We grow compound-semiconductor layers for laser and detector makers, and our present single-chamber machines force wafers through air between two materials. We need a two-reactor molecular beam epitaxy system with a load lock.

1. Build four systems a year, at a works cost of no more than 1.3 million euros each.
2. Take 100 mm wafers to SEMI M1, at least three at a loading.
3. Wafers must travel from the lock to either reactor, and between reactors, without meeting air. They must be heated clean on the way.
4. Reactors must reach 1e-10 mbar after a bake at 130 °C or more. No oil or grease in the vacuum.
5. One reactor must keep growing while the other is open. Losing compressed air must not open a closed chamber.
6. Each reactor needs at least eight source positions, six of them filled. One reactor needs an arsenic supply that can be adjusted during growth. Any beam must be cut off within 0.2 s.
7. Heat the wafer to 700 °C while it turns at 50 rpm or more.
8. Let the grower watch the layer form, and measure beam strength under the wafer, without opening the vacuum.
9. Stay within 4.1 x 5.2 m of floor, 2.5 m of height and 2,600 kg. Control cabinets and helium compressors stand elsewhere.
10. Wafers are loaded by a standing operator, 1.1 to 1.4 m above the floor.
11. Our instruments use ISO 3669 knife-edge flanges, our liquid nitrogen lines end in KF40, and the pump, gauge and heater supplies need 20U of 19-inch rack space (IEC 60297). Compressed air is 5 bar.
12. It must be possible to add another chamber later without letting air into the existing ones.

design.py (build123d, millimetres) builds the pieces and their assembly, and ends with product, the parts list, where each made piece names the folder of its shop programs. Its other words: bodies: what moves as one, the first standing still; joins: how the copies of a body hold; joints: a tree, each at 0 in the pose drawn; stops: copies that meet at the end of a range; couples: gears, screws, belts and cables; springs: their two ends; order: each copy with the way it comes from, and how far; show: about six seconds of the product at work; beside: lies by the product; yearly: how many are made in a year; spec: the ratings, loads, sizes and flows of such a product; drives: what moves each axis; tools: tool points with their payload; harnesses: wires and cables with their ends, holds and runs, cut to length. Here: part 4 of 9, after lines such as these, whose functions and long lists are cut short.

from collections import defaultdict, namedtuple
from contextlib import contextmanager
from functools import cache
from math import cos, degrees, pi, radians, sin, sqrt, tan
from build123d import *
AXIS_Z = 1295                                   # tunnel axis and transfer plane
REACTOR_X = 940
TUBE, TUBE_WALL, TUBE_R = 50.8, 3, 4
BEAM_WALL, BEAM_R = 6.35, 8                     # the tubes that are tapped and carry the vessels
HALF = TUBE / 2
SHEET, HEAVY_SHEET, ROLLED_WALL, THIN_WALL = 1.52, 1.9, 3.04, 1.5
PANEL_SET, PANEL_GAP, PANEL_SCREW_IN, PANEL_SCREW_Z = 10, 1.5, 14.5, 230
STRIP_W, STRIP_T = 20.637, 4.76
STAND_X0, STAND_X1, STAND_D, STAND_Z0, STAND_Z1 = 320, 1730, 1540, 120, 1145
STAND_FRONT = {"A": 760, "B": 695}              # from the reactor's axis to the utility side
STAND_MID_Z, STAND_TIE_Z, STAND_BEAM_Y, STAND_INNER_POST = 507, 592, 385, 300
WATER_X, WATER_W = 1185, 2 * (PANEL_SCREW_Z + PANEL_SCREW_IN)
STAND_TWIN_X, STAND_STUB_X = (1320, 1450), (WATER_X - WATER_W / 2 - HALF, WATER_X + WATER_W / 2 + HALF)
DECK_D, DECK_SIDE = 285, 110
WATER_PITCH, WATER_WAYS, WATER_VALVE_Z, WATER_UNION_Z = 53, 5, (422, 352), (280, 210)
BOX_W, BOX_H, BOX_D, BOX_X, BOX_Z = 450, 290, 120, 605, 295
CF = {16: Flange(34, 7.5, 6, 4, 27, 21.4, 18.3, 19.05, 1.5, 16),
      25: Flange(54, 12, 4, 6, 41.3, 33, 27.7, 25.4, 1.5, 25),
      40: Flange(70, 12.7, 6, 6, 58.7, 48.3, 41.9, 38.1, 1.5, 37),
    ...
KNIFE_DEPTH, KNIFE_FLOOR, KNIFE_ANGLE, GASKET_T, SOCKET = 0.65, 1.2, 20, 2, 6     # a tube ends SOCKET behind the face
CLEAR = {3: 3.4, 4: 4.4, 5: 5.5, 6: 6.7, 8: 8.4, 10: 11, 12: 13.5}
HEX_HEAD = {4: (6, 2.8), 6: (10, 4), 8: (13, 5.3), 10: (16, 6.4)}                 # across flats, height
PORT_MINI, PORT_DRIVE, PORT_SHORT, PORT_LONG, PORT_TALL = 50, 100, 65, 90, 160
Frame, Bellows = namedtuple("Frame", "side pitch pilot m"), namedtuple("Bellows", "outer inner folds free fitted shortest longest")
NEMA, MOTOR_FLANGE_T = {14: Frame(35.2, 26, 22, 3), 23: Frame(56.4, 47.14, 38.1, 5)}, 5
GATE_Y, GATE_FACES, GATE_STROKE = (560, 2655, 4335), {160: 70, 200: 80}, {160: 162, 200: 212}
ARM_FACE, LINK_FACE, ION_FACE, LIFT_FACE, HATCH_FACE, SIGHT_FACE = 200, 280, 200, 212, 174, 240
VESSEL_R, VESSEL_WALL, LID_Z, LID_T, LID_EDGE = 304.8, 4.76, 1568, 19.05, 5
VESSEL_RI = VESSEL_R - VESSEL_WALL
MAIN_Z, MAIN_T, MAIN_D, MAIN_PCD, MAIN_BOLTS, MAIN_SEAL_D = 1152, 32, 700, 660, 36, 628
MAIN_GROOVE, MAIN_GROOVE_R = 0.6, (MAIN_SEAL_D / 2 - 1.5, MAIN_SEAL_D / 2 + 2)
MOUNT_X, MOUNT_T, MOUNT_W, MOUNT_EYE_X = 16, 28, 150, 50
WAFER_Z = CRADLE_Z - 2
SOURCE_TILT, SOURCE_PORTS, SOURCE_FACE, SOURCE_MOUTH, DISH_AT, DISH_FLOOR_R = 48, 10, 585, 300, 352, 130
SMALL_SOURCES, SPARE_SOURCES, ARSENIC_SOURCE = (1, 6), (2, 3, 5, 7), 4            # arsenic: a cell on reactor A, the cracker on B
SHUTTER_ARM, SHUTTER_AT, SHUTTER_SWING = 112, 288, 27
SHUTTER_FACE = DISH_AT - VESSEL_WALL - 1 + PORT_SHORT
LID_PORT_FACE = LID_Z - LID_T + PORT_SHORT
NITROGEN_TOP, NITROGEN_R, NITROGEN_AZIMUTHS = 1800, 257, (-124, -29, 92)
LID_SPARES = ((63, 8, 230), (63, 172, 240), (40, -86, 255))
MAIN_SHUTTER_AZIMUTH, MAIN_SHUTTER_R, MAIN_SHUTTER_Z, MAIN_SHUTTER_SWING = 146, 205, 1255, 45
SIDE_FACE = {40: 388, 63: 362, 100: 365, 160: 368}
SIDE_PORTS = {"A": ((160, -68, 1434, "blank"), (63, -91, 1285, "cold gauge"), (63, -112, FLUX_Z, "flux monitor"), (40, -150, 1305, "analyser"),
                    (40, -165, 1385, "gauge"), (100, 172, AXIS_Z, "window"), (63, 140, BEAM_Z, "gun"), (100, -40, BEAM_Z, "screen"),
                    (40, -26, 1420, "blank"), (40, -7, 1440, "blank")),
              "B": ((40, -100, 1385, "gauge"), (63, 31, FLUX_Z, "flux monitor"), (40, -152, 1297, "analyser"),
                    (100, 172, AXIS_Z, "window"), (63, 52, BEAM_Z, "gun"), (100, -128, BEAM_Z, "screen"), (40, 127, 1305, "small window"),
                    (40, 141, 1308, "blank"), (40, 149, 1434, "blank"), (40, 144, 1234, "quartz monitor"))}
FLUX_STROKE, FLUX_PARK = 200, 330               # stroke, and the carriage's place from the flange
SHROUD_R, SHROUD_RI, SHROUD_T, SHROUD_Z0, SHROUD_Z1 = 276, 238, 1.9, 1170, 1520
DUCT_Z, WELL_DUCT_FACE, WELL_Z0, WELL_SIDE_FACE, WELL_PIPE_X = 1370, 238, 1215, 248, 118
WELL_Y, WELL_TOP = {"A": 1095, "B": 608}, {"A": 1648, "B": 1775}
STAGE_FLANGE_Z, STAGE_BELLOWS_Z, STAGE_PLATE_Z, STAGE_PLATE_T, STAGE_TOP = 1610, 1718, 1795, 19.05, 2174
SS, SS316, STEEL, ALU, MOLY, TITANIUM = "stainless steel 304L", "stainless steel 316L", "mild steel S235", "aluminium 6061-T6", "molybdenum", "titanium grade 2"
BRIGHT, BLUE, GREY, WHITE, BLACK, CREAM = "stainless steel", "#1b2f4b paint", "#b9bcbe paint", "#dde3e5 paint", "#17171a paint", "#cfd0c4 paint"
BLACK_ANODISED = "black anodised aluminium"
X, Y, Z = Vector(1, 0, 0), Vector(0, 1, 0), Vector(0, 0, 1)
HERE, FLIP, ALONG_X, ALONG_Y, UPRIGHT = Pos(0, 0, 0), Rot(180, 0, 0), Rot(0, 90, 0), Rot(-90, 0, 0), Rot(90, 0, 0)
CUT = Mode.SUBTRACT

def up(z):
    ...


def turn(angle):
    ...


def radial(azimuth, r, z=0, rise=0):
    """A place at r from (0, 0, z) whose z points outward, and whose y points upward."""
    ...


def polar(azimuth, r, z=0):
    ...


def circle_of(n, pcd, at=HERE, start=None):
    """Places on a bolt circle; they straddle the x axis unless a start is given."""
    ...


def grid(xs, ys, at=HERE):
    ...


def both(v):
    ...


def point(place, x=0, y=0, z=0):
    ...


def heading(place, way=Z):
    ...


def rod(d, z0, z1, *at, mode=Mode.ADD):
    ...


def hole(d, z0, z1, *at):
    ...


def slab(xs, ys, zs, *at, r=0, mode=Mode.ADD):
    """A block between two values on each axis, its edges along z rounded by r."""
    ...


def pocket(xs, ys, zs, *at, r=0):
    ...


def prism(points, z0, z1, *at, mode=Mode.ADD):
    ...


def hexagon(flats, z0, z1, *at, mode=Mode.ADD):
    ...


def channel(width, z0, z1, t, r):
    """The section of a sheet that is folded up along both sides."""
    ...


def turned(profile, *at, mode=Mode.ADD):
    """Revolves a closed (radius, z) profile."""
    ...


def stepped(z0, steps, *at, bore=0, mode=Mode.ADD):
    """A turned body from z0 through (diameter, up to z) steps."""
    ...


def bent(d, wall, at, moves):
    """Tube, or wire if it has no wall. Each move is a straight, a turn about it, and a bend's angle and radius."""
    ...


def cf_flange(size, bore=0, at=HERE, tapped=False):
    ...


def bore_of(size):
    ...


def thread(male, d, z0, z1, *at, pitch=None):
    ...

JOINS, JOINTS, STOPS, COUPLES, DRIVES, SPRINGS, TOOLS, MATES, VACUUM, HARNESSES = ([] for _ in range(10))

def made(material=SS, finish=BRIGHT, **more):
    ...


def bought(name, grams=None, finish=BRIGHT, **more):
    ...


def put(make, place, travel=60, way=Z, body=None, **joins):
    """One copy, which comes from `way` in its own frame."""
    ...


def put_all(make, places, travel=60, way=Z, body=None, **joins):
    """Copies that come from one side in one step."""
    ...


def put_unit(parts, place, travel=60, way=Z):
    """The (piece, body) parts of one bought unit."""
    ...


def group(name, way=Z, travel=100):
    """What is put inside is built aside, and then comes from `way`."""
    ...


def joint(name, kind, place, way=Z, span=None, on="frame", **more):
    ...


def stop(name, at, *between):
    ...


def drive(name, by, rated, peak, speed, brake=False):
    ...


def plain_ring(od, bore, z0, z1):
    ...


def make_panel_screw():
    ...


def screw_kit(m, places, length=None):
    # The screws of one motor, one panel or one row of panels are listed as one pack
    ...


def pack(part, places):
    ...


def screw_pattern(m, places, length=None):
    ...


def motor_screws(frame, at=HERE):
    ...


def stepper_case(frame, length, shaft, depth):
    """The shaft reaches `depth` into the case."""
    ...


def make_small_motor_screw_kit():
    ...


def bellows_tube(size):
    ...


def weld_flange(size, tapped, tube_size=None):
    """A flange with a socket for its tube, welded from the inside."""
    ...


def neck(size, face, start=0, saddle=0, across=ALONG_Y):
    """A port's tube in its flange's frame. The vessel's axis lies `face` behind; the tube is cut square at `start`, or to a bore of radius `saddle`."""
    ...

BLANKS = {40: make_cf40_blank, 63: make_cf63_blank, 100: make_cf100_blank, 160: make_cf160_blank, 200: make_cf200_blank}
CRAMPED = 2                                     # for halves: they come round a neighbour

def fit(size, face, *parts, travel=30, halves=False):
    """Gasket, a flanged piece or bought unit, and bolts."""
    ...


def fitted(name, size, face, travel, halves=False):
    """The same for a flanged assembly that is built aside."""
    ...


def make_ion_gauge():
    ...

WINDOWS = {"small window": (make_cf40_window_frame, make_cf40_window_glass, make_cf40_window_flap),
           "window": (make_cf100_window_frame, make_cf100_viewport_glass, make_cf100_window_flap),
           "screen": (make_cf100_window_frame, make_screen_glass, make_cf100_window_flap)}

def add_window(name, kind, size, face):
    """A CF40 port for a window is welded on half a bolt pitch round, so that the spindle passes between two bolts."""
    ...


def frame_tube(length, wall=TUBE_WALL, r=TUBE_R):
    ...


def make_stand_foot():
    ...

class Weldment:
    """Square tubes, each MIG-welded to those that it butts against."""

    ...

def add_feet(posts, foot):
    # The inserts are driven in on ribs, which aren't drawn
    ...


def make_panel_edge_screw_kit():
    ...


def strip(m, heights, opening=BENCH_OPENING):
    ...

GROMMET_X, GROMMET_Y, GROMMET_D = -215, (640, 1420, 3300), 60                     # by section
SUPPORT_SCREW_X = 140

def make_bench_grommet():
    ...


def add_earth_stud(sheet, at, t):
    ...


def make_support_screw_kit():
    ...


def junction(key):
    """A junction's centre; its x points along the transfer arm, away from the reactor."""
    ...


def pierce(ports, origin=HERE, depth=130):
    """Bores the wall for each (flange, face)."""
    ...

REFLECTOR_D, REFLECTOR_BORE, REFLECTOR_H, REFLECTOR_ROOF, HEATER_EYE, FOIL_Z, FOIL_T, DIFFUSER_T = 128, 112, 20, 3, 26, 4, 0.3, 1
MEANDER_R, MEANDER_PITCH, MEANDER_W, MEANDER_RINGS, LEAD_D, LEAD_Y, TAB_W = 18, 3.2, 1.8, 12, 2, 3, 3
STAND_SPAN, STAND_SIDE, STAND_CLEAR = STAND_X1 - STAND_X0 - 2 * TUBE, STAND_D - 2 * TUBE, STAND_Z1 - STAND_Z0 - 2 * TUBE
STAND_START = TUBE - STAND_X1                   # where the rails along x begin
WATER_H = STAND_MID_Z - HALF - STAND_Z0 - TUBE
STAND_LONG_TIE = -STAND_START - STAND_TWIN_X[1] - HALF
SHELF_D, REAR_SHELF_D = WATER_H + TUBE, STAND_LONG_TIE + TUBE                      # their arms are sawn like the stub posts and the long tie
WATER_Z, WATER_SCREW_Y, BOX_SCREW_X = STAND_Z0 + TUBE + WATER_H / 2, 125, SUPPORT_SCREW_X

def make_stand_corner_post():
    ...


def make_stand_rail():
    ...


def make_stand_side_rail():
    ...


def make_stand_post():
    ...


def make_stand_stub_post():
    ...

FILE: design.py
@made(STEEL, BLUE)
def make_stand_tie():
    return frame_tube(STAND_TWIN_X[1] - STAND_TWIN_X[0] - TUBE)


@made(STEEL, BLUE)
def make_stand_long_tie():
    return frame_tube(STAND_LONG_TIE)


STAND_BEAM_HOLES = [radial(0, HALF, x - middle - STAND_START) for middle, spread in ((REACTOR_X, MOUNT_X), (BOX_X, BOX_SCREW_X)) for x in both(spread)]


@made(STEEL, BLUE)
def make_stand_beam():
    """Carries a lug of the vessel or, turned over, the terminal box."""
    with BuildPart() as p:
        add(frame_tube(STAND_SPAN, BEAM_WALL, BEAM_R))
        hole(6, -HALF, 0, *STAND_BEAM_HOLES)
    return p.part


@made("stainless steel 304")
def make_stand_deck():
    w = STAND_X1 - STAND_X0
    with BuildPart() as p:
        prism([(0, 0, TUBE_R), (w, 0, TUBE_R), (w, DECK_D), (DECK_SIDE, DECK_D, 10), (DECK_SIDE, STAND_D), (0, STAND_D, TUBE_R)], 0, SHEET)
    return p.part


@made("stainless steel 304")
def make_stand_shelf():
    with BuildPart() as p:
        slab((0, STAND_SPAN + TUBE - 2), (0, SHELF_D - TUBE - 2), (0, SHEET), r=3)
    return p.part


@bought("square tube cap 2 inch", 15, "#c9c9c4 plastic")
def make_post_cap():
    with BuildPart() as p:
        slab(both(HALF), both(HALF), (0, 2), r=TUBE_R)
        slab(both(HALF - TUBE_WALL), both(HALF - TUBE_WALL), (-6, 0), r=2)
    return p.part


@made("steel DC01", BLUE)
def make_cable_tray():
    width, depth, length, t = 160, 40, 455, HEAVY_SHEET
    with BuildPart() as p:
        prism([(0, 0), (0, depth, 2 * t), (width, depth, 2 * t), (width, 0), (width - t, 0), (width - t, depth - t, t), (t, depth - t, t), (t, 0)], 0, length)
    return p.part


@made(STEEL, BLUE)
def make_water_panel_strip():
    return strip(5, both(WATER_SCREW_Y), WATER_H)


WATER_COLUMNS = [15 + (k - (WATER_WAYS - 1) / 2) * WATER_PITCH for k in range(WATER_WAYS)]
WATER_VALVES, WATER_UNIONS = (grid(WATER_COLUMNS, [z - WATER_Z for z in rows]) for rows in (WATER_VALVE_Z, WATER_UNION_Z))
WATER_SCREWS = grid(both(PANEL_SCREW_Z), both(WATER_SCREW_Y))
VALVE_BARBS, UNION_BARB = grid(both(11), [0], up(-46) * FLIP), up(-30) * FLIP      # to the union and to the load
WATER_VALVE_PACK = "pack of 10 panel needle valves with hose barbs and knobs, 10 bar"


@made("stainless steel 304")
def make_water_panel():
    with BuildPart() as p:
        slab(both(WATER_W / 2 - PANEL_GAP), both(WATER_H / 2 - PANEL_GAP), (0, SHEET), r=2)
        hole(CLEAR[5], 0, SHEET, *WATER_SCREWS)
        hole(26.3, 0, SHEET, *WATER_VALVES)
        hole(20.4, 0, SHEET, *WATER_UNIONS)
    return p.part


@bought(WATER_VALVE_PACK, 2200)
def make_water_valve_bodies():
    with BuildPart() as valve:
        slab(both(19), both(15), (-30, 0), r=4)
        stepped(0, [(26, SHEET), (10, SHEET + 20)])
        rod(9, -16, 0, *VALVE_BARBS)
        hole(6, -34, 0, *VALVE_BARBS)
        hole(5, -11, 11, up(-15) * ALONG_X)
    return pack(valve.part, WATER_VALVES)


@bought("pack of 10 self-sealing bulkhead couplings M20 x 1.5 with hose barbs, for the plant's cooling water", 750, threads=thread(True, 20, 0, -14, *WATER_UNIONS, pitch=1.5))
def make_water_union_kit():
    with BuildPart() as p:
        stepped(UNION_BARB.position.Z, [(9, -14), (20, SHEET), (26, 6), (20, 18)], *WATER_UNIONS, bore=6)
        hole(12, 0, 18, *WATER_UNIONS)
    return p.part


@bought("pack of 10 thin nuts M20 x 1.5", material="stainless steel 304", threads=thread(False, 20, -6, 0, *WATER_UNIONS, pitch=1.5))
def make_water_union_nut_kit():
    with BuildPart() as p:
        hexagon(26, -6, 0, *WATER_UNIONS)
        hole(20, -6, 0, *WATER_UNIONS)
    return p.part


@bought(WATER_VALVE_PACK, 400, "#1447b8 plastic")
def make_water_valve_knobs():
    with BuildPart() as knob:
        turned([(0, 20), (5, 20), (5, 0), (19, 0), (19, 8), (14, 8), (14, 22), (18, 25), (18, 39), (15, 42), (0, 42)])
        hole(8, 24, 42, *circle_of(6, 40))
    return pack(knob.part, WATER_VALVES)


# The terminal box has x across, y up and z outward. The cabinet's cables and the plant's air and nitrogen come up through the grommet,
# and plug into the pilot valves and the inner ends of the couplers in its back
BOX_SOCKET_X, BOX_SOCKET_Y, BOX_SOCKET_H, BOX_SOCKET_IN = range(-180, 181, 45), (110, 62, 14, -34, -82), 6, 16
BOX_LIMIT_SOCKET = Pos(108, -109, 0)
BOX_SOCKETS = [*grid(BOX_SOCKET_X, BOX_SOCKET_Y), BOX_LIMIT_SOCKET]
BOX_LID_RIM, BOX_LID_PLAY, BOX_SOCKET_D, BOX_GLAND_D, BOX_GLAND_H = 20, 0.25, 22, 16.2, 20
BOX_SIDE, BOX_ROOF = (size / 2 - SHEET - BOX_LID_PLAY for size in (BOX_W, BOX_H))
BOX_GLANDS = [Pos(x, BOX_ROOF, 55) * ALONG_Y for x in (-200, -170)]
BOX_GROMMET = Pos(150, -BOX_ROOF, 56) * UPRIGHT
BOX_LID_SCREWS = [Pos(x, -BOX_H / 2, BOX_D - 12) * UPRIGHT for x in both(195)]
BOX_LID_NUTS, BOX_STUD = [screw * up(-2 * SHEET - BOX_LID_PLAY) for screw in BOX_LID_SCREWS], Pos(-203, -58, 0)
BOX_HANGER, BOX_HANGER_LAP = STAND_MID_Z - HALF - BOX_Z, 18
BOX_SEAT = Pos(0, BOX_HANGER - HEAVY_SHEET, -HALF) * UPRIGHT
BOX_DISPLAY, METER_W, METER_H = Pos(-176, 103, BOX_D), 68, 33                      # IEC 61554, 72 x 36
PILOT_AT, PILOT_WAYS, PILOT_PITCH, PILOT_H = Pos(-48, -118, SHEET), 11, 22.5, 44
PILOT_OUTLETS = grid([(k - PILOT_WAYS // 2) * PILOT_PITCH for k in range(PILOT_WAYS)], [0], up(PILOT_H))
PILOT_MOUNT = Pos(-8, 4, 0)
PILOT_SCREWS = grid(both(SUPPORT_SCREW_X), [0], PILOT_MOUNT)


def folded_tray(width, height, depth, at=HERE):
    """A sheet with four sides folded up until their inner edges nearly meet."""
    for across, along, side in ((width, height, at), (height, width, at * turn(90))):
        prism(channel(across, 0, depth, SHEET, SHEET), *both(along / 2 - 3 * SHEET), side * UPRIGHT)
        slab((across / 2 - SHEET, across / 2), both(along / 2 - SHEET - 0.2), (3 * SHEET, depth), side, side * turn(180))


@made("steel DC01", WHITE)
def make_terminal_box():
    with BuildPart() as p:
        folded_tray(2 * BOX_SIDE, 2 * BOX_ROOF, BOX_D - 2 * SHEET)
        hole(BOX_SOCKET_D, 0, SHEET, *BOX_SOCKETS)
        hole(CLEAR[6], -SHEET, 0, *[PILOT_AT * screw for screw in PILOT_SCREWS])
        hole(BOX_GLAND_D, -SHEET, 0, *BOX_GLANDS)
        hole(GROMMET_D, -SHEET, 0, BOX_GROMMET)
        hole(7, -3 * SHEET, 0, *BOX_LID_SCREWS)
        hole(5, 0, SHEET, BOX_STUD)
    return p.part


@bought("pack of 2 weld nuts DIN 929 M5", finish=WHITE, material="steel DC01", threads=thread(False, 5, 0, -4, *BOX_LID_NUTS))
def make_box_weld_nut_kit():
    with BuildPart() as p:
        hexagon(10, -4, 0, *BOX_LID_NUTS)
        hole(5, -4, 0, *BOX_LID_NUTS)
    return p.part


@made("steel DC01", WHITE)
def make_box_hanger():
    t, foot, reach = HEAVY_SHEET, BOX_ROOF - BOX_HANGER_LAP, 42
    with BuildPart() as p:
        prism([(foot, 0), (BOX_HANGER, 0, 2 * t), (BOX_HANGER, -reach), (BOX_HANGER - t, -reach), (BOX_HANGER - t, -t, t), (foot, -t)], *both(BOX_SCREW_X + 40), radial(0, 0))
        hole(CLEAR[6], -t, 0, *grid(both(BOX_SCREW_X), [0], BOX_SEAT))
    return p.part


@made("steel DC01", WHITE)
def make_box_lid():
    """Hangs on the box by its rim, and is screwed from below."""
    with BuildPart() as p:
        folded_tray(BOX_W, BOX_H, BOX_LID_RIM, up(BOX_D) * FLIP)
        pocket(both(METER_W / 2), both(METER_H / 2), (-SHEET, 0), BOX_DISPLAY, r=1)
        hole(CLEAR[5], -SHEET, 0, *BOX_LID_SCREWS)
    return p.part


def snap_legs(d, at=HERE):
    """Four barbed legs that snap into a hole in the sheet; z points away from the sheet."""
    r = d / 2 - 0.15
    prism([(r - 1.2, 0), (r - 1.2, -8), (r - 0.4, -8), (r + 0.5, -SHEET), (r, -SHEET), (r, 0)], -1.5, 1.5, *[at * turn(90 * k) * UPRIGHT for k in range(4)])


@bought(f"pack of {len(BOX_SOCKETS)} snap-in bulkhead couplers {BOX_SOCKET_D}, for round plugs and push-in hoses", 600, "#9aa3ab plastic", material="PA6")
def make_box_coupler_kit():
    with BuildPart() as coupler:
        slab(both(13), both(13), (-BOX_SOCKET_H, 0))
        rod(16, 0, BOX_SOCKET_IN)
        snap_legs(BOX_SOCKET_D, FLIP)
    return pack(coupler.part, BOX_SOCKETS)


@bought(f"valve terminal of {PILOT_WAYS} solenoid pilots 3/2, 24 V 1 W, with multi-pole socket", 1250, "#9aa3ab paint", threads=thread(False, 6, 0, 18, *PILOT_SCREWS))
def make_pilot_valve_terminal():
    half, base = PILOT_WAYS * PILOT_PITCH / 2, 20
    with BuildPart() as p:
        slab((-half - 40, half + 16), both(19), (0, base), r=2)
        slab(both(PILOT_PITCH / 2 - 0.5), both(18), (base - PILOT_H, -8), *PILOT_OUTLETS)
        rod(11, -8, 0, *PILOT_OUTLETS)
        stepped(base, [(16, base + 18)], Pos(-half - 10, 0, 0), bore=8)                   # air inlet
        slab((-half - 36, -half - 24), both(16), (base, base + 8), r=3)                   # socket
        hole(6, 0, 18, *PILOT_SCREWS)
    return p.part


@bought("pack of 2 snap-in cable glands 16", 18, "#d5d8d8 plastic", material="PA6")
def make_box_gland_kit():
    with BuildPart() as gland:
        turned([(0, 0), (9.5, 0), (9.5, BOX_GLAND_H, 4), (0, BOX_GLAND_H)])
        for z in (0, 9):
            hexagon(22, z, z + 5)
        snap_legs(BOX_GLAND_D)
    return pack(gland.part, BOX_GLANDS)


@bought("snap-in temperature display 72 x 36, 24 V 2 W, with socket", 90, "#1c1c1e plastic")
def make_box_display():
    with BuildPart() as p:
        slab(both(METER_W / 2 - 0.1), both(METER_H / 2 - 0.1), (-45, 0), r=1.5)
        prism([(-METER_W / 2 - 0.5, -SHEET), (0.1 - METER_W / 2, -10), (METER_W / 2 - 0.1, -10), (METER_W / 2 + 0.5, -SHEET)], -6, 6, UPRIGHT)
        slab(both(37), both(20), (0, 7), r=2)
        pocket((-29, 15), both(11), (6, 7))
    return p.part


def stand_frame(key):
    return junction(key) * up(-AXIS_Z)


def box_frame(key):
    return stand_frame(key) * Pos(-BOX_X, 0, 0) * radial(-90, STAND_FRONT[key], BOX_Z)


def add_terminal_box(key):
    at = box_frame(key)
    with group(f"terminal box {key}", heading(at), 60):
        box = put(make_terminal_box, at)
        put(make_box_hanger, at, way=-Z, weld=box)
        put(make_box_weld_nut_kit, at, weld=box)
        add_earth_stud(box, at * BOX_STUD * up(SHEET), SHEET)
        put(make_box_coupler_kit, at, way=-Z, snap=box)
        put(make_pilot_valve_terminal, at * PILOT_AT, BOX_D)
        put(make_support_screw_kit, at * PILOT_AT * PILOT_MOUNT * up(-SHEET) * FLIP, 20)
        put(make_box_gland_kit, at, 30, Y, snap=box)
        put(make_bench_grommet, at * BOX_GROMMET, snap=box)
    put(make_support_screw_kit, at * BOX_SEAT, 25)
    with group(f"box lid {key}", heading(at), 60):
        put(make_box_display, at * BOX_DISPLAY, snap=put(make_box_lid, at))
    put_all(make_panel_screw, [at * screw for screw in BOX_LID_SCREWS], 15)


def add_stand(key):
    at, front = stand_frame(key), -STAND_FRONT[key]
    frame, corners = Weldment(at), []
    outer, inner, near, far = HALF - STAND_X1, -HALF - STAND_X0, front + HALF, front + STAND_D - HALF
    low, top, floor = STAND_Z0 + HALF, STAND_Z1 - HALF, STAND_Z0 + TUBE
    for y, out in ((near, -Y), (far, Y)):
        corners.append(frame.tube(make_stand_corner_post, (outer, y, STAND_Z0), Z, out))
        for z in (low, top):
            ledge = frame.tube(make_stand_rail, (STAND_START, y, z), X, out)
        corners.append(frame.tube(make_stand_corner_post, (inner, y, STAND_Z0), Z, out))
        if y == near:
            sides = [frame.tube(make_stand_side_rail, (x, near + HALF, z), Y, Z) for x, z in ((outer, top), (inner, top), (inner, low))]
    frame.tube(make_stand_beam, (STAND_START, near, STAND_MID_Z), X, -Z)
    stubs = [frame.tube(make_stand_stub_post, (-x, near, floor), Z, -Y) for x in STAND_STUB_X]
    for y in both(STAND_BEAM_Y):
        frame.tube(make_stand_beam, (STAND_START, y, top), X, Z)
    for x in STAND_TWIN_X:
        frame.tube(make_stand_post, (-x, far, floor), Z, Y)
    frame.tube(make_stand_tie, (HALF - STAND_TWIN_X[1], far, STAND_TIE_Z), X, Y)
    for y in (front + STAND_INNER_POST, front + STAND_D - STAND_INNER_POST):
        frame.tube(make_stand_post, (inner, y, floor), Z, X)
    # The outer side stays open between the shelves, so that the source dish can be wheeled out.
    frame.tube(make_stand_long_tie, (outer, near + HALF, low), Y, Z)
    frame.tube(make_stand_rail, (STAND_START, front + REAR_SHELF_D - HALF, low), X, Z)
    frame.tube(make_stand_stub_post, (outer, far + HALF - SHELF_D, low), Y, Z)
    shelf_rail = frame.tube(make_stand_rail, (STAND_START, far + TUBE - SHELF_D, low), X, Z)
    if key == "A":
        frame.tube(make_stand_long_tie, (STAND_START, far, STAND_TIE_Z), X, Y)
        put(make_cable_tray, at * Pos(0, near + HALF, 0) * radial(0, -STAND_X1 - 155, 292), way=X, weld=[corners[0], stubs[1]])
    panel = at * Pos(-WATER_X, 0, 0) * radial(-90, -front - PANEL_SET, WATER_Z)
    for edge, stub in zip((panel, panel * up(-STRIP_T) * Rot(0, 180, 0)), stubs):
        put(make_water_panel_strip, edge * Pos(PANEL_SCREW_Z, 0, 0), 30, -X, weld=stub)
    put(make_stand_deck, at * Pos(-STAND_X1, front, STAND_Z1), glue=sides[0])       # bonded with transfer tape
    put(make_stand_shelf, at * Pos(-STAND_X1, far + HALF - SHELF_D, floor), 1500, -X, glue=shelf_rail)
    put(make_post_cap, at * Pos(inner, far, STAND_Z1), press=corners[3])
    add_feet(corners, make_stand_foot)
    with group(f"water panel {key}", heading(panel), 90):
        valves = put(make_water_valve_bodies, panel)
        put(make_water_panel, panel)
        put(make_water_valve_knobs, panel * up(SHEET), press=valves)                      # each with the ring nut that clamps its valve to the panel
        put(make_water_union_kit, panel)
        put(make_water_union_nut_kit, panel, way=-Z)
    put_all(make_panel_edge_screw_kit, grid(both(WATER_SCREW_Y), [0], panel * up(SHEET) * turn(90)), 20)
    add_terminal_box(key)
    return ledge


# ---------------------------------------------------------------- reactor vessel; on its own axis, heights from the floor
TRANSFER_FACE = REACTOR_X - LINK_FACE - GATE_FACES[160]
TRANSFER_PORT = radial(0, TRANSFER_FACE, AXIS_Z)
MAIN_HOLES, MOUNT_SCREWS = circle_of(MAIN_BOLTS, MAIN_PCD), grid(both(MOUNT_X), [STAND_BEAM_Y])
HOIST_HOLES, HOIST_DEPTH = [radial(azimuth, MAIN_D / 2, MAIN_T / 2) for azimuth in (0, 120, 240)], 26      # M12 for swivel lifting eyes
LID_PORTS = [*[(63, a, NITROGEN_R) for a in NITROGEN_AZIMUTHS], *LID_SPARES, (40, MAIN_SHUTTER_AZIMUTH, MAIN_SHUTTER_R)]


def reactor_frame(key):
    return stand_frame(key) * Pos(-REACTOR_X, 0, 0)


def duct_port(key):
    return radial(90, WELL_Y[key] - WELL_DUCT_FACE, DUCT_Z)


def side_face(size, azimuth, z):
    return radial(azimuth, SIDE_FACE[size], z)


def wall_openings(key, without=()):
    return [(160, 0, AXIS_Z), (250, 90, DUCT_Z), *[port[:3] for port in SIDE_PORTS[key] if port[3] not in without]]


def pierced_shell(r, wall, z0, z1, openings):
    with BuildPart() as p:
        stepped(z0, [(2 * r, z1)], turn(-10), bore=2 * (r - wall))
        for size, azimuth, z in openings:
            hole(CF[size].tube, 0, r + 10, radial(azimuth, 0, z))
    return p.part


@made(SS316)
def make_vessel_shell_a():
    return pierced_shell(VESSEL_R, VESSEL_WALL, MAIN_Z + SOCKET, LID_Z - LID_T, wall_openings("A"))


@made(SS316)
def make_duct_neck_a():
    return neck(250, WELL_Y["A"] - WELL_DUCT_FACE, saddle=VESSEL_RI)


@made(SS316)
def make_vessel_shell_b():
    return pierced_shell(VESSEL_R, VESSEL_WALL, MAIN_Z + SOCKET, LID_Z - LID_T, wall_openings("B"))


@made(SS316)
def make_duct_neck_b():
    return neck(250, WELL_Y["B"] - WELL_DUCT_FACE, saddle=VESSEL_RI)


@made(SS316)
def make_transfer_neck():
    return neck(160, TRANSFER_FACE, saddle=VESSEL_RI)


@made(SS316)
def make_spare_neck():
    return neck(160, SIDE_FACE[160], saddle=VESSEL_RI)


@made(SS316)
def make_window_neck():
    return neck(100, SIDE_FACE[100], saddle=VESSEL_RI)


@made(SS316)
def make_stage_neck():
    return neck(200, STAGE_FLANGE_Z, LID_Z - LID_T)


@made(SS316)
def make_vessel_lid():
    with BuildPart() as p:
        turned([(CF[200].tube / 2, -LID_T), (VESSEL_R, -LID_T), (VESSEL_R, 0, LID_EDGE), (CF[200].tube / 2, 0)])
        for size, azimuth, r in LID_PORTS:
            hole(CF[size].tube, -LID_T, 0, polar(azimuth, r))
    return p.part


@made(SS316)
def make_main_flange():
    """Each of the pair has half the groove of the copper wire seal."""
    with BuildPart() as p:
        stepped(0, [(MAIN_D, MAIN_T)], bore=2 * VESSEL_RI)
        hole(2 * VESSEL_R, SOCKET, MAIN_T)
        stepped(0, [(2 * MAIN_GROOVE_R[1], MAIN_GROOVE)], bore=2 * MAIN_GROOVE_R[0], mode=CUT)
        hole(CLEAR[10], 0, MAIN_T, *MAIN_HOLES)
        hole(12, -HOIST_DEPTH, 0, *HOIST_HOLES)
    return p.part


@bought("copper wire seal 628 x 2, as crushed", finish="copper", material="copper OFHC")
def make_main_seal():
    return plain_ring(MAIN_SEAL_D + 2.8, MAIN_SEAL_D - 2.8, -0.6, 0.6)

STUD_HALF, NUT_H = MAIN_T + 11, 8.4


@bought("pack of 36 silver-plated studs M10 x 86", material="stainless steel 316", threads=thread(True, 10, -STUD_HALF, STUD_HALF, *MAIN_HOLES))
def make_main_stud_kit():
    with BuildPart() as p:
        rod(10, -STUD_HALF, STUD_HALF, *MAIN_HOLES)
    return p.part


@bought("pack of 18 hexagon nuts M10", material="stainless steel 316", threads=thread(False, 10, 0, NUT_H, *MAIN_HOLES[:MAIN_BOLTS // 2]))
def make_main_nut_kit():
    with BuildPart() as p:
        hexagon(HEX_HEAD[10][0], 0, NUT_H, *MAIN_HOLES[:MAIN_BOLTS // 2])
        hole(10, 0, NUT_H, *MAIN_HOLES[:MAIN_BOLTS // 2])
    return p.part


@made()
def make_vessel_lug():
    with BuildPart() as p:
        slab(both(MOUNT_W / 2), (MAIN_D / 2 - 15, STAND_BEAM_Y + 20), (0, MOUNT_T), r=5)
        hole(MAIN_D, 0, MOUNT_T)
        hole(CLEAR[6], 0, MOUNT_T, *MOUNT_SCREWS)
        hole(12, 0, MOUNT_T, Pos(MOUNT_EYE_X, STAND_BEAM_Y, 0))                            # for an eye bolt
    return p.part


# The growth shroud: two skins with liquid nitrogen between them, and a sleeve wherever a port looks in
UNSLEEVED, SHROUD_RING_T, RISER_D, RISER_L = ("blank", "gauge", "cold gauge", "analyser"), 4.76, 19.05, NITROGEN_TOP - SHROUD_Z1


@made(SS316)
def make_shroud_outer_skin_a():
    return pierced_shell(SHROUD_R, SHROUD_T, SHROUD_Z0, SHROUD_Z1, wall_openings("A", UNSLEEVED))


@made(SS316)
def make_shroud_inner_skin_a():
    return pierced_shell(SHROUD_RI + SHROUD_T, SHROUD_T, SHROUD_Z0, SHROUD_Z1, wall_openings("A", UNSLEEVED))


@made(SS316)
def make_shroud_outer_skin_b():
    return pierced_shell(SHROUD_R, SHROUD_T, SHROUD_Z0, SHROUD_Z1, wall_openings("B", UNSLEEVED))


@made(SS316)
def make_shroud_inner_skin_b():
    return pierced_shell(SHROUD_RI + SHROUD_T, SHROUD_T, SHROUD_Z0, SHROUD_Z1, wall_openings("B", UNSLEEVED))


@made(SS316)
def make_shroud_floor_ring():
    return plain_ring(2 * SHROUD_R, 2 * SHROUD_RI, 0, SHROUD_RING_T)


@made(SS316)
def make_shroud_top_ring():
    with BuildPart() as p:
        stepped(0, [(2 * SHROUD_R, SHROUD_RING_T)], bore=2 * SHROUD_RI)
        hole(RISER_D, 0, SHROUD_RING_T, *[polar(a, NITROGEN_R) for a in NITROGEN_AZIMUTHS])
    return p.part


@made(SS316)
def make_shroud_riser():
    return plain_ring(RISER_D, RISER_D - 2 * THIN_WALL, 0, RISER_L)


def sleeve(size):
    with BuildPart() as p:
        stepped(100, [(CF[size].tube, SHROUD_R + 5)], bore=CF[size].tube - 2 * SHEET)
        stepped(-200, [(2 * SHROUD_R, 200)], ALONG_Y, bore=2 * SHROUD_RI, mode=Mode.INTERSECT)
    return p.part


@made(SS316)
def make_shroud_sleeve_40():
    return sleeve(40)


@made(SS316)
def make_shroud_sleeve_63():
    return sleeve(63)


@made(SS316)
def make_shroud_sleeve_100():
    return sleeve(100)


@made(SS316)
def make_shroud_sleeve_160():
    return sleeve(160)


@made(SS316)
def make_shroud_sleeve_250():
    return sleeve(250)


SLEEVES = {40: make_shroud_sleeve_40, 63: make_shroud_sleeve_63, 100: make_shroud_sleeve_100, 160: make_shroud_sleeve_160, 250: make_shroud_sleeve_250}


@made()
def make_nitrogen_flange():
    with BuildPart() as p:
        cf_flange(63, CF[40].tube, FLIP)
    return p.part


NITROGEN_PIPE_L, JACKET_LIP = NITROGEN_TOP - LID_PORT_FACE - 2, 5
KF40_D, KF40_RECESS, KF40_DEPTH, KF40_RIM, KF40_TAPER = 55, 41.2, 2.5, 3, 15       # ISO 2861
JACKET_TOP = NITROGEN_PIPE_L + KF40_DEPTH


@made()
def make_nitrogen_jacket():
    """Keeps a vacuum round the cold riser, so that the flange stays warm. A transfer line's bayonet goes down the riser, and is clamped to the KF40 seat."""
    r, rim = CF[40].tube / 2, JACKET_TOP - KF40_RIM
    with BuildPart() as p:
        turned([(RISER_D / 2, 0), (r, 0), (r, rim - (KF40_D / 2 - r) * tan(radians(KF40_TAPER))), (KF40_D / 2, rim), (KF40_D / 2, JACKET_TOP), (RISER_D / 2, JACKET_TOP)])
        hole(bore_of(40), 0, NITROGEN_PIPE_L - JACKET_LIP)
        hole(KF40_RECESS, NITROGEN_PIPE_L, JACKET_TOP)
    return p.part


@made("PTFE", "white plastic")
def make_nitrogen_cap():
    """Keeps dust out of an inlet whose transfer line is off."""
    with BuildPart() as p:
        stepped(-80, [(KF40_D + 3, -2), (KF40_D + 7, 3)])
        hole(KF40_D - 0.05, -80, 0)
    return p.part


def add_shroud(key):
    at = reactor_frame(key)
    with group(f"shroud {key}", -Z, NITROGEN_TOP - MAIN_Z + 20):
        floor = put(make_shroud_floor_ring, at * up(SHROUD_Z0 - SHROUD_RING_T))
        skins = [put(make, at, 360, weld=floor) for make in {"A": (make_shroud_inner_skin_a, make_shroud_outer_skin_a), "B": (make_shroud_inner_skin_b, make_shroud_outer_skin_b)}[key]]
        for size, azimuth, z in wall_openings(key, UNSLEEVED):
            put(SLEEVES[size], at * radial(azimuth, 0, z), 100, weld=skins)
        top = put(make_shroud_top_ring, at * up(SHROUD_Z1), weld=skins)
        risers = put_all(make_shroud_riser, [at * polar(a, NITROGEN_R, SHROUD_Z1) for a in NITROGEN_AZIMUTHS], weld=top)
    for k, (azimuth, riser) in enumerate(zip(NITROGEN_AZIMUTHS, risers)):
        face = at * polar(azimuth, NITROGEN_R, LID_PORT_FACE)
        with fitted(f"nitrogen feed {key}{k + 1}", 63, face, 200):
            jacket = put(make_nitrogen_jacket, face * up(2), weld=[put(make_nitrogen_flange, face), riser])
        if (key, k) == ("A", 0):
            put(make_nitrogen_cap, face * up(2 + JACKET_TOP), 90, press=jacket)
        elif (key, k) == ("B", 0):
            MATES.append([jacket, "KF40 flange", point(face, z=2 + JACKET_TOP), heading(face)])


# ---------------------------------------------------------------- instruments on the side ports, bought
ANALYSER = "CF40 residual gas analyser, 24 V 60 W"


@bought(ANALYSER, 1100)
def make_analyser_probe():
    with BuildPart() as p:
        cf_flange(40, 30, FLIP)
        stepped(CF[40].t, [(38, 128), (45, 155)])
    return p.part


@bought(ANALYSER, 2300, "#8e8e8a paint")
def make_analyser_head():
    with BuildPart() as p:
        rod(68, 155, 170)
        slab(both(42), (-92, 42), (170, 405), r=8)
        for side in both(1):
            pocket((side * 41, side * 42), (-2, 1), (170, 405))
        rod(12, 405, 418, *grid([0], (22, -45)))
    return p.part


@bought("CF63 cold-cathode gauge on a spacer nipple, 24 V 2 W", 3650)
def make_cold_gauge():
    with BuildPart() as p:
        cf_flange(63, 44, FLIP)
        stepped(CF[63].t, [(50, 62), (70, 88), (48, 155), (98, 175), (72, 200), (58, 222), (50, 300), (16, 310)])
        hole(44, 0, 170)
    return p.part


@bought("CF63 electron diffraction gun 30 kV 5 W", 5500)
def make_diffraction_gun():
    with BuildPart() as p:
        cf_flange(63, 20, FLIP)
        stepped(CF[63].t, [(60, 70), (92, 170), (76, 330), (56, 385), (22, 400)])
    return p.part


QUARTZ_WATER = grid(both(16), [0], up(155))


@bought("CF40 quartz crystal monitor, water-cooled", 1200)
def make_quartz_monitor():
    with BuildPart() as p:
        cf_flange(40, at=FLIP)
        stepped(CF[40].t, [(34, 110), (45, 140), (14, 160)])
        stepped(-165, [(26, -147), (8, KNIFE_FLOOR)])
        rod(10, -15, 0, *QUARTZ_WATER)
    return p.part


# ---------------------------------------------------------------- beam flux monitor: an ion gauge that a lead screw pushes under the wafer
# From its flange's face; y points up, and z out of the vessel
FLUX_PLATE_T, FLUX_HALF, FLUX_UNDER, FLUX_TOP, FLUX_SCREW_Y, FLUX_GUIDE_X = 12, 36, -22, 62, 40, 22
FLUX_ROD, FLUX_BUSH_D, FLUX_BUSH_L, FLUX_NUT_D, FLUX_LEAD, FLUX_MOTOR_L = 10, 19, 55, 16, 2, 42
FLUX_BORE, FLUX_SPIGOT, FLUX_TUBE, FLUX_TUBE_WALL, FLUX_GAUGE_L = 18, 36, 12.7, 1.2, 45
FLUX_REAR, FLUX_GRIP = FLUX_PARK + FLUX_PLATE_T, 0.04
FLUX_FRONT, FLUX_END, FLUX_PLUG_Z = FLUX_REAR - FLUX_BUSH_L - FLUX_STROKE - FLUX_PLATE_T, FLUX_REAR + FLUX_PLATE_T, FLUX_REAR + 22
FLUX_NECK_Z, FLUX_TUBE_Z = FLUX_FRONT + FLUX_PLATE_T + 3, FLUX_STROKE + FLUX_GAUGE_L - 10 - SIDE_FACE[63]
FLUX_BELLOWS = Bellows(FLUX_SPIGOT, FLUX_BORE, 100, 195, FLUX_PARK - FLUX_NECK_Z, FLUX_PARK - FLUX_NECK_Z - FLUX_STROKE, FLUX_PARK - FLUX_NECK_Z)
FLUX_SCREW, FLUX_GUIDES = Pos(0, FLUX_SCREW_Y, 0), grid(both(FLUX_GUIDE_X), [FLUX_SCREW_Y])
FLUX_PLATE_SCREWS, FLUX_PLATE_THREAD = grid(both(FLUX_HALF - 8), [0], radial(90, FLUX_TOP, FLUX_PLATE_T / 2)), 8
FLUX_COVER_SCREWS = [up(z) * at * up(SHEET) for z in (FLUX_FRONT, FLUX_REAR) for at in FLUX_PLATE_SCREWS]
FLUX_ACTUATOR = "NEMA 14 stepper motor 24 V 15 W with damper, lead screw 8 x 2 and bronze nut"


@made(SS316)
def make_flux_flange():
    """Its spigot is knurled, so that the aluminium plate stays fast in a bake."""
    with BuildPart() as p:
        cf_flange(63, FLUX_BORE, FLIP)
        stepped(CF[63].t, [(CF[40].tube, FLUX_FRONT), (FLUX_SPIGOT + 0.08, FLUX_NECK_Z)], bore=FLUX_BORE)
    return p.part


def flux_plate(under):
    slab(both(FLUX_HALF), (under, FLUX_TOP), (0, FLUX_PLATE_T), r=4)
    hole(FLUX_ROD - 0.03, 0, FLUX_PLATE_T, *FLUX_GUIDES)
    hole(3, -FLUX_PLATE_THREAD, 0, *FLUX_PLATE_SCREWS)


@made(ALU, BLACK_ANODISED)
def make_flux_front_plate():
    with BuildPart() as p:
        flux_plate(FLUX_UNDER)
        hole(FLUX_SPIGOT, 0, FLUX_PLATE_T)
    return p.part


@made(ALU, "aluminium")
def make_flux_rear_plate():
    with BuildPart() as p:
        flux_plate(2 * FLUX_SCREW_Y - FLUX_TOP)
        hole(NEMA[14].pilot + 0.2, 0, FLUX_PLATE_T, FLUX_SCREW)
        hole(3, 0, FLUX_PLATE_T, *motor_screws(14, FLUX_SCREW))
    return p.part


@bought(f"pair of hardened and ground linear shafts 10 h6 x {FLUX_END - FLUX_FRONT}", material="stainless steel 440C")
def make_flux_guide_shafts():
    return pack(plain_ring(FLUX_ROD, 0, FLUX_FRONT, FLUX_END), FLUX_GUIDES)


@bought("pair of long linear ball bushings 10 x 19 x 55", 124)
def make_flux_ball_bushings():
    return pack(plain_ring(FLUX_BUSH_D, FLUX_ROD + 0.03, FLUX_REAR - FLUX_BUSH_L, FLUX_REAR), FLUX_GUIDES)


@made(SS316)
def make_flux_carriage():
    """Closes the bellows and carries the probe."""
    with BuildPart() as p:
        slab(both(FLUX_HALF - 1), (FLUX_UNDER, FLUX_TOP - 8), (0, FLUX_PLATE_T), r=6)
        hole(FLUX_TUBE, 0, FLUX_PLATE_T)
        hole(FLUX_BUSH_D - FLUX_GRIP, 0, FLUX_PLATE_T, *FLUX_GUIDES)
        hole(FLUX_NUT_D - FLUX_GRIP, 0, FLUX_PLATE_T, FLUX_SCREW)
    return p.part


@made(SS316)
def make_flux_bellows():
    return bellows_tube(FLUX_BELLOWS)


@made(SS316)
def make_flux_probe_tube():
    return plain_ring(FLUX_TUBE, FLUX_TUBE - 2 * FLUX_TUBE_WALL, FLUX_TUBE_Z, FLUX_REAR)


@bought("weldable feedthrough, four 5 A leads in a long alumina tube, with socket", 150)
def make_flux_feedthrough():
    with BuildPart() as p:
        stepped(FLUX_TUBE_Z, [(9.5, FLUX_REAR), (22, FLUX_REAR + 8), (16, FLUX_PLUG_Z)])
    return p.part


@bought("nude Bayard-Alpert gauge head, filament 3 V 3 A", 22, material=MOLY)
def make_flux_gauge_head():
    """A collector wire in a grid, and the filament beside it."""
    with BuildPart() as p:
        rod(24, -6, 8)
        hole(FLUX_TUBE, 0, 8)
        rod(1, -FLUX_GAUGE_L, -6, HERE, *circle_of(4, 15), *grid([10.5], both(2)))
        for z in range(-FLUX_GAUGE_L, -10, 6):
            stepped(z, [(16.4, z + 0.8)], bore=13.6)
        slab((9.8, 11.2), both(2.7), (-FLUX_GAUGE_L, 0.8 - FLUX_GAUGE_L))
    return p.part


@bought(FLUX_ACTUATOR, 380, "#55585a paint")
def make_flux_motor():
    with BuildPart() as p:
        add(stepper_case(14, FLUX_MOTOR_L, 8, 30))
        stepped(FLUX_MOTOR_L, [(16, FLUX_MOTOR_L + 3), (30, FLUX_MOTOR_L + 20)])
    return p.part


@bought(FLUX_ACTUATOR, 105)
def make_flux_lead_screw():
    return plain_ring(8, 0, FLUX_NECK_Z + 15 - FLUX_END, 29.9)


@bought(FLUX_ACTUATOR, 25, "bronze")
def make_flux_nut():
    """The air's load presses the carriage on its flange."""
    with BuildPart() as p:
        stepped(-6, [(22, 0), (FLUX_NUT_D, FLUX_PLATE_T)], bore=8.1)
    return p.part


@made("aluminium 5052-H32", BLACK_ANODISED)
def make_flux_cover():
    with BuildPart() as p:
        prism(channel(2 * (FLUX_HALF + SHEET + 0.3), -FLUX_TOP - SHEET, 12 - FLUX_SCREW_Y, SHEET, 2), FLUX_FRONT, FLUX_END, turn(180))
        hole(CLEAR[3], -SHEET, 0, *FLUX_COVER_SCREWS)
    return p.part


@screw_kit(3, FLUX_COVER_SCREWS)
def make_flux_cover_screw_kit():
    return screw_pattern(3, FLUX_COVER_SCREWS)


def add_flux_monitor(key, face):
    slide, screw, seat = f"flux monitor {key}", f"flux screw {key}", face * FLUX_SCREW * up(FLUX_END)
    with fitted(f"flux gauge {key}", 63, face, 20 + FLUX_GAUGE_L - FLUX_TUBE_Z, halves=True):
        flange = put(make_flux_flange, face)
        front = put(make_flux_front_plate, face * up(FLUX_FRONT), press=flange)
        bellows = put(make_flux_bellows, face * up(FLUX_NECK_Z), weld=flange)
        with group(f"flux probe {key}", heading(face), FLUX_END - FLUX_TUBE_Z):
            carriage = put(make_flux_carriage, face * up(FLUX_PARK), body=slide)
            tube = put(make_flux_probe_tube, face, 30, -Z, slide, weld=carriage)
            put(make_flux_feedthrough, face, FLUX_END - FLUX_TUBE_Z, body=slide, weld=carriage)
            bushes = put(make_flux_ball_bushings, face, 30, -Z, slide, press=carriage)
            nut = put(make_flux_nut, face * FLUX_SCREW * up(FLUX_PARK), 70, -Z, slide, press=carriage)
        put(make_flux_gauge_head, face * up(FLUX_TUBE_Z), 20, -Z, slide, crimp=tube)
        shafts = put(make_flux_guide_shafts, face, FLUX_END, press=front)
        rear = put(make_flux_rear_plate, face * up(FLUX_REAR), press=shafts)
        motor = put_unit([(make_flux_motor, None), (make_flux_lead_screw, screw)], seat, FLUX_END)
        put(make_small_motor_screw_kit, seat * up(MOTOR_FLANGE_T), 80)
        for make in (make_flux_cover, make_flux_cover_screw_kit):
            put(make, face, way=Y)
    joint(slide, "slide", face * FLUX_SCREW * up(FLUX_PARK), -Z, [0, FLUX_STROKE], after={f"main shutter {key}": MAIN_SHUTTER_SWING})
    joint(screw, "hinge", seat)
    stop(slide, 0, carriage, rear)
    stop(slide, FLUX_STROKE, bushes, front)
    COUPLES.append({"follows": screw, "drive": slide, "ratio": 360 / FLUX_LEAD, "between": [motor[1], nut], "unit": True})
    SPRINGS.append({"copy": bellows, "from": ["frame", point(face, z=FLUX_NECK_Z)], "to": [slide, point(face, z=FLUX_PARK)]})
    drive(slide, motor, 150, 250, 20)                         # 0.2 N m on a lead of 2 at 30%; the air pushes with 57 N


def add_side_port(key, size, face, use):
    if use in WINDOWS:
        add_window(f"{use} {key} shutter", use, size, face)
    elif use == "flux monitor":
        add_flux_monitor(key, face)
    elif use == "analyser":
        fit(size, face, make_analyser_probe)
        put(make_analyser_head, face)
    else:
        make = {"blank": BLANKS[size], "gauge": make_ion_gauge, "cold gauge": make_cold_gauge, "gun": make_diffraction_gun,
                "quartz monitor": make_quartz_monitor}[use]
        halves = {"cold gauge": CRAMPED, "gun": True}.get(use)
        fit(size, face * turn(90 * (use == "cold gauge")), make, travel=175 if use == "quartz monitor" else 30, halves=halves)


# ---------------------------------------------------------------- source dish, effusion cells and shutters
def source_frame(k, distance=SOURCE_FACE):
    """On the line from the wafer through port k; y points up the dish."""
    return radial(k * 360 / SOURCE_PORTS, distance, WAFER_Z, SOURCE_TILT - 90)


def shutter_frame(k):
    return source_frame(k, SHUTTER_FACE) * Pos(0, -SHUTTER_ARM, 0)


def source_size(k):
    return 63 if k in SMALL_SOURCES else 100


def dish_height(r, distance=DISH_AT):
    return WAFER_Z - (distance - r * sin(radians(SOURCE_TILT))) / cos(radians(SOURCE_TILT))


DISH_FLOOR_Z = dish_height(DISH_FLOOR_R)
PYROMETER_PORT = up(DISH_FLOOR_Z + VESSEL_WALL - PORT_SHORT) * FLIP
FITTED_SOURCES = [k for k in range(SOURCE_PORTS) if k not in SPARE_SOURCES]
DISH_PORTS = [*[(source_size(k), source_frame(k, DISH_AT + 20)) for k in range(SOURCE_PORTS)], (63, PYROMETER_PORT), *[(40, shutter_frame(k)) for k in FITTED_SOURCES]]
DISH_KNUCKLES = (25, 20)

# The source shroud: a water-cooled cone through which the cells' mouths stand
CONE_AT, CONE_T, CONE_FLOOR_R, CONE_KNUCKLE, CONE_EYE = 310, 1.9, 120, 20, 80
CONE_RIM = VESSEL_RI - CONE_T * sin(radians(SOURCE_TILT))
CONE_HOLES = [(d, source_frame(k, CONE_AT + 10) * Pos(0, y, 0)) for d, y in ((56, 0), (14, -SHUTTER_ARM)) for k in range(SOURCE_PORTS)]
COIL_D, COIL_WALL, COIL_R, COIL_BEND, COIL_STRAIGHT, COIL_LEG, COIL_SWEEP, COIL_AZIMUTH = 12.7, 1.2, 205, 25.4, 26, 70, 296, 180
COIL_Z = dish_height(COIL_R, CONE_AT + CONE_T + COIL_D / 2) - COIL_BEND - COIL_LEG
COIL_LEGS = [turn(COIL_AZIMUTH + side * (180 - COIL_SWEEP / 2)) * Pos(COIL_R, -side * (COIL_BEND + COIL_STRAIGHT), COIL_Z) * turn(90) for side in both(1)]
COIL_MOVES = ((COIL_LEG, 0, 90, COIL_BEND), (COIL_STRAIGHT, 90, COIL_SWEEP, COIL_R), (COIL_STRAIGHT, -90, 90, COIL_BEND), (COIL_LEG, 0, 0, 0))


def dish_inside():
    floor, wall = (r - VESSEL_WALL for r in DISH_KNUCKLES)
    corner, z = DISH_FLOOR_R - VESSEL_WALL * tan(radians(SOURCE_TILT / 2)), DISH_FLOOR_Z + VESSEL_WALL
    return [(0, z), (corner, z, floor), (VESSEL_RI, dish_height(VESSEL_RI, DISH_AT - VESSEL_WALL), wall), (VESSEL_RI, MAIN_Z - SOCKET)]


@made(SS316)
def make_source_dish():
    with BuildPart() as p:
        turned([(0, DISH_FLOOR_Z), (DISH_FLOOR_R, DISH_FLOOR_Z, DISH_KNUCKLES[0]), (VESSEL_R, dish_height(VESSEL_R), DISH_KNUCKLES[1]), (VESSEL_R, MAIN_Z - SOCKET),
                *reversed(dish_inside())], turn(180 / SOURCE_PORTS))
        pierce(DISH_PORTS, depth=PORT_SHORT + 5)
        hole(COIL_D, 0, COIL_LEG + 10, *COIL_LEGS)
    return p.part


def cone_inside():
    z = dish_height(CONE_FLOOR_R, CONE_AT)
    return [(0, z), (CONE_FLOOR_R, z, CONE_KNUCKLE), (CONE_RIM, dish_height(CONE_RIM, CONE_AT))]


@made(SS316)
def make_source_shroud():
    (_, floor), _, (_, rim) = inside = cone_inside()
    with BuildPart() as p:
        turned([(0, floor - CONE_T), (CONE_FLOOR_R + CONE_T * tan(radians(SOURCE_TILT / 2)), floor - CONE_T, CONE_KNUCKLE + CONE_T),
                (VESSEL_RI, rim - CONE_T * cos(radians(SOURCE_TILT))), *reversed(inside)], turn(180 / SOURCE_PORTS))
        hole(CONE_EYE, floor - CONE_T, floor)
        for d, at in CONE_HOLES:
            hole(d, -20, 0, at)
    return p.part


@made(SS316)
def make_source_shroud_coil():
    return bent(COIL_D, COIL_WALL, COIL_LEGS[1], COIL_MOVES)


@made(SS316)
def make_source_neck():
    return neck(100, SOURCE_FACE, DISH_AT - 9)


@made(SS316)
def make_small_source_neck():
    return neck(63, SOURCE_FACE, DISH_AT - 9)


@made()
def make_cf63_tapped_flange():
    return weld_flange(63, True)


# A cell, from its flange's face; z points out of the vessel
CELL_MOUTH, CELL_BASE, CELL_D, CELL_BORE, CELL_BOSS, CELL_HEATER_R = SOURCE_MOUTH - SOURCE_FACE, -155, 46, 43, 50, 17.5
CELL_SEAT, CELL_LIP = 9, 3
CELL_RING_T, CRUCIBLE_D, CRUCIBLE_L, CELL_PLUG_Y, CELL_PLUG_Z = 2, 31, 112, 11, 85
CELL_RIM, CELL_PLAY, CELL_RUNS, CELL_SLOT, CELL_TURN = CELL_MOUTH + 2, 0.3, 24, 1.5, 3
CELL_HEATER_Z = (CELL_RIM + CELL_PLAY + CELL_RING_T, CELL_BASE - CELL_PLAY - CELL_RING_T)
LEAD_ON_FOIL = (FOIL_T + LEAD_D) / 2
CELL_LEADS, NOZZLE_LEADS = ([polar(azimuth, CELL_HEATER_R + out) for azimuth in both(180 / CELL_RUNS)] for out in (0, LEAD_ON_FOIL))
CELL_RING_HOLES = [*CELL_LEADS, *[turn(180) * at for at in NOZZLE_LEADS]]
CELL_WINDOW, CELL_STEM_HOLES = (both(17), (CELL_BASE + 22, -12)), (5, 9.4)


def cell_flange(size):
    with BuildPart() as p:
        cf_flange(size, CELL_D + 0.2, FLIP)
        hole(CELL_BOSS, CELL_SEAT - CELL_LIP, CF[size].t)
    return p.part


@made()
def make_cell_flange():
    return cell_flange(100)


@made()
def make_dopant_cell_flange():
    return cell_flange(63)


@made(MOLY)
def make_cell_stem():
    """Three legs and a base plate carry the furnace and lead little heat away. Its lip is shut in under the welded feedthrough, as a bake loosens its fit."""
    with BuildPart() as p:
        stepped(CELL_BASE, [(CELL_BORE, CELL_BASE + 10), (CELL_D, CELL_SEAT - CELL_LIP), (CELL_BOSS + 0.02, CELL_SEAT)])
        hole(CELL_BORE - 3, CELL_BASE + 3, CELL_SEAT)
        pocket(*CELL_WINDOW, (10, 30), *[radial(120 * k, 0) for k in range(3)], r=6)
        hole(CELL_STEM_HOLES[0], CELL_BASE, CELL_BASE + 3)
        hole(CELL_STEM_HOLES[1], CELL_BASE, CELL_BASE + 3, Pos(15.2, 0, 0))
    return p.part


@made("tantalum")
def make_cell_shield():
    with BuildPart() as p:
        stepped(CELL_MOUTH + 1, [(CELL_D, CELL_BASE + 10)], bore=CRUCIBLE_D + 0.4)
        hole(CELL_BORE, CELL_RIM, CELL_BASE + 10)
    return p.part


def spacer_ring(core, heater_r, shield, leads):
    """Its spigot centres an end of the heater."""
    with BuildPart() as p:
        stepped(-CELL_RING_T - 4, [(2 * heater_r - 0.5, -CELL_RING_T), (shield - 0.2, 0)], bore=core + 0.2)
        hole(LEAD_D + 0.2, -CELL_RING_T - 4, 0, *leads)
    return p.part
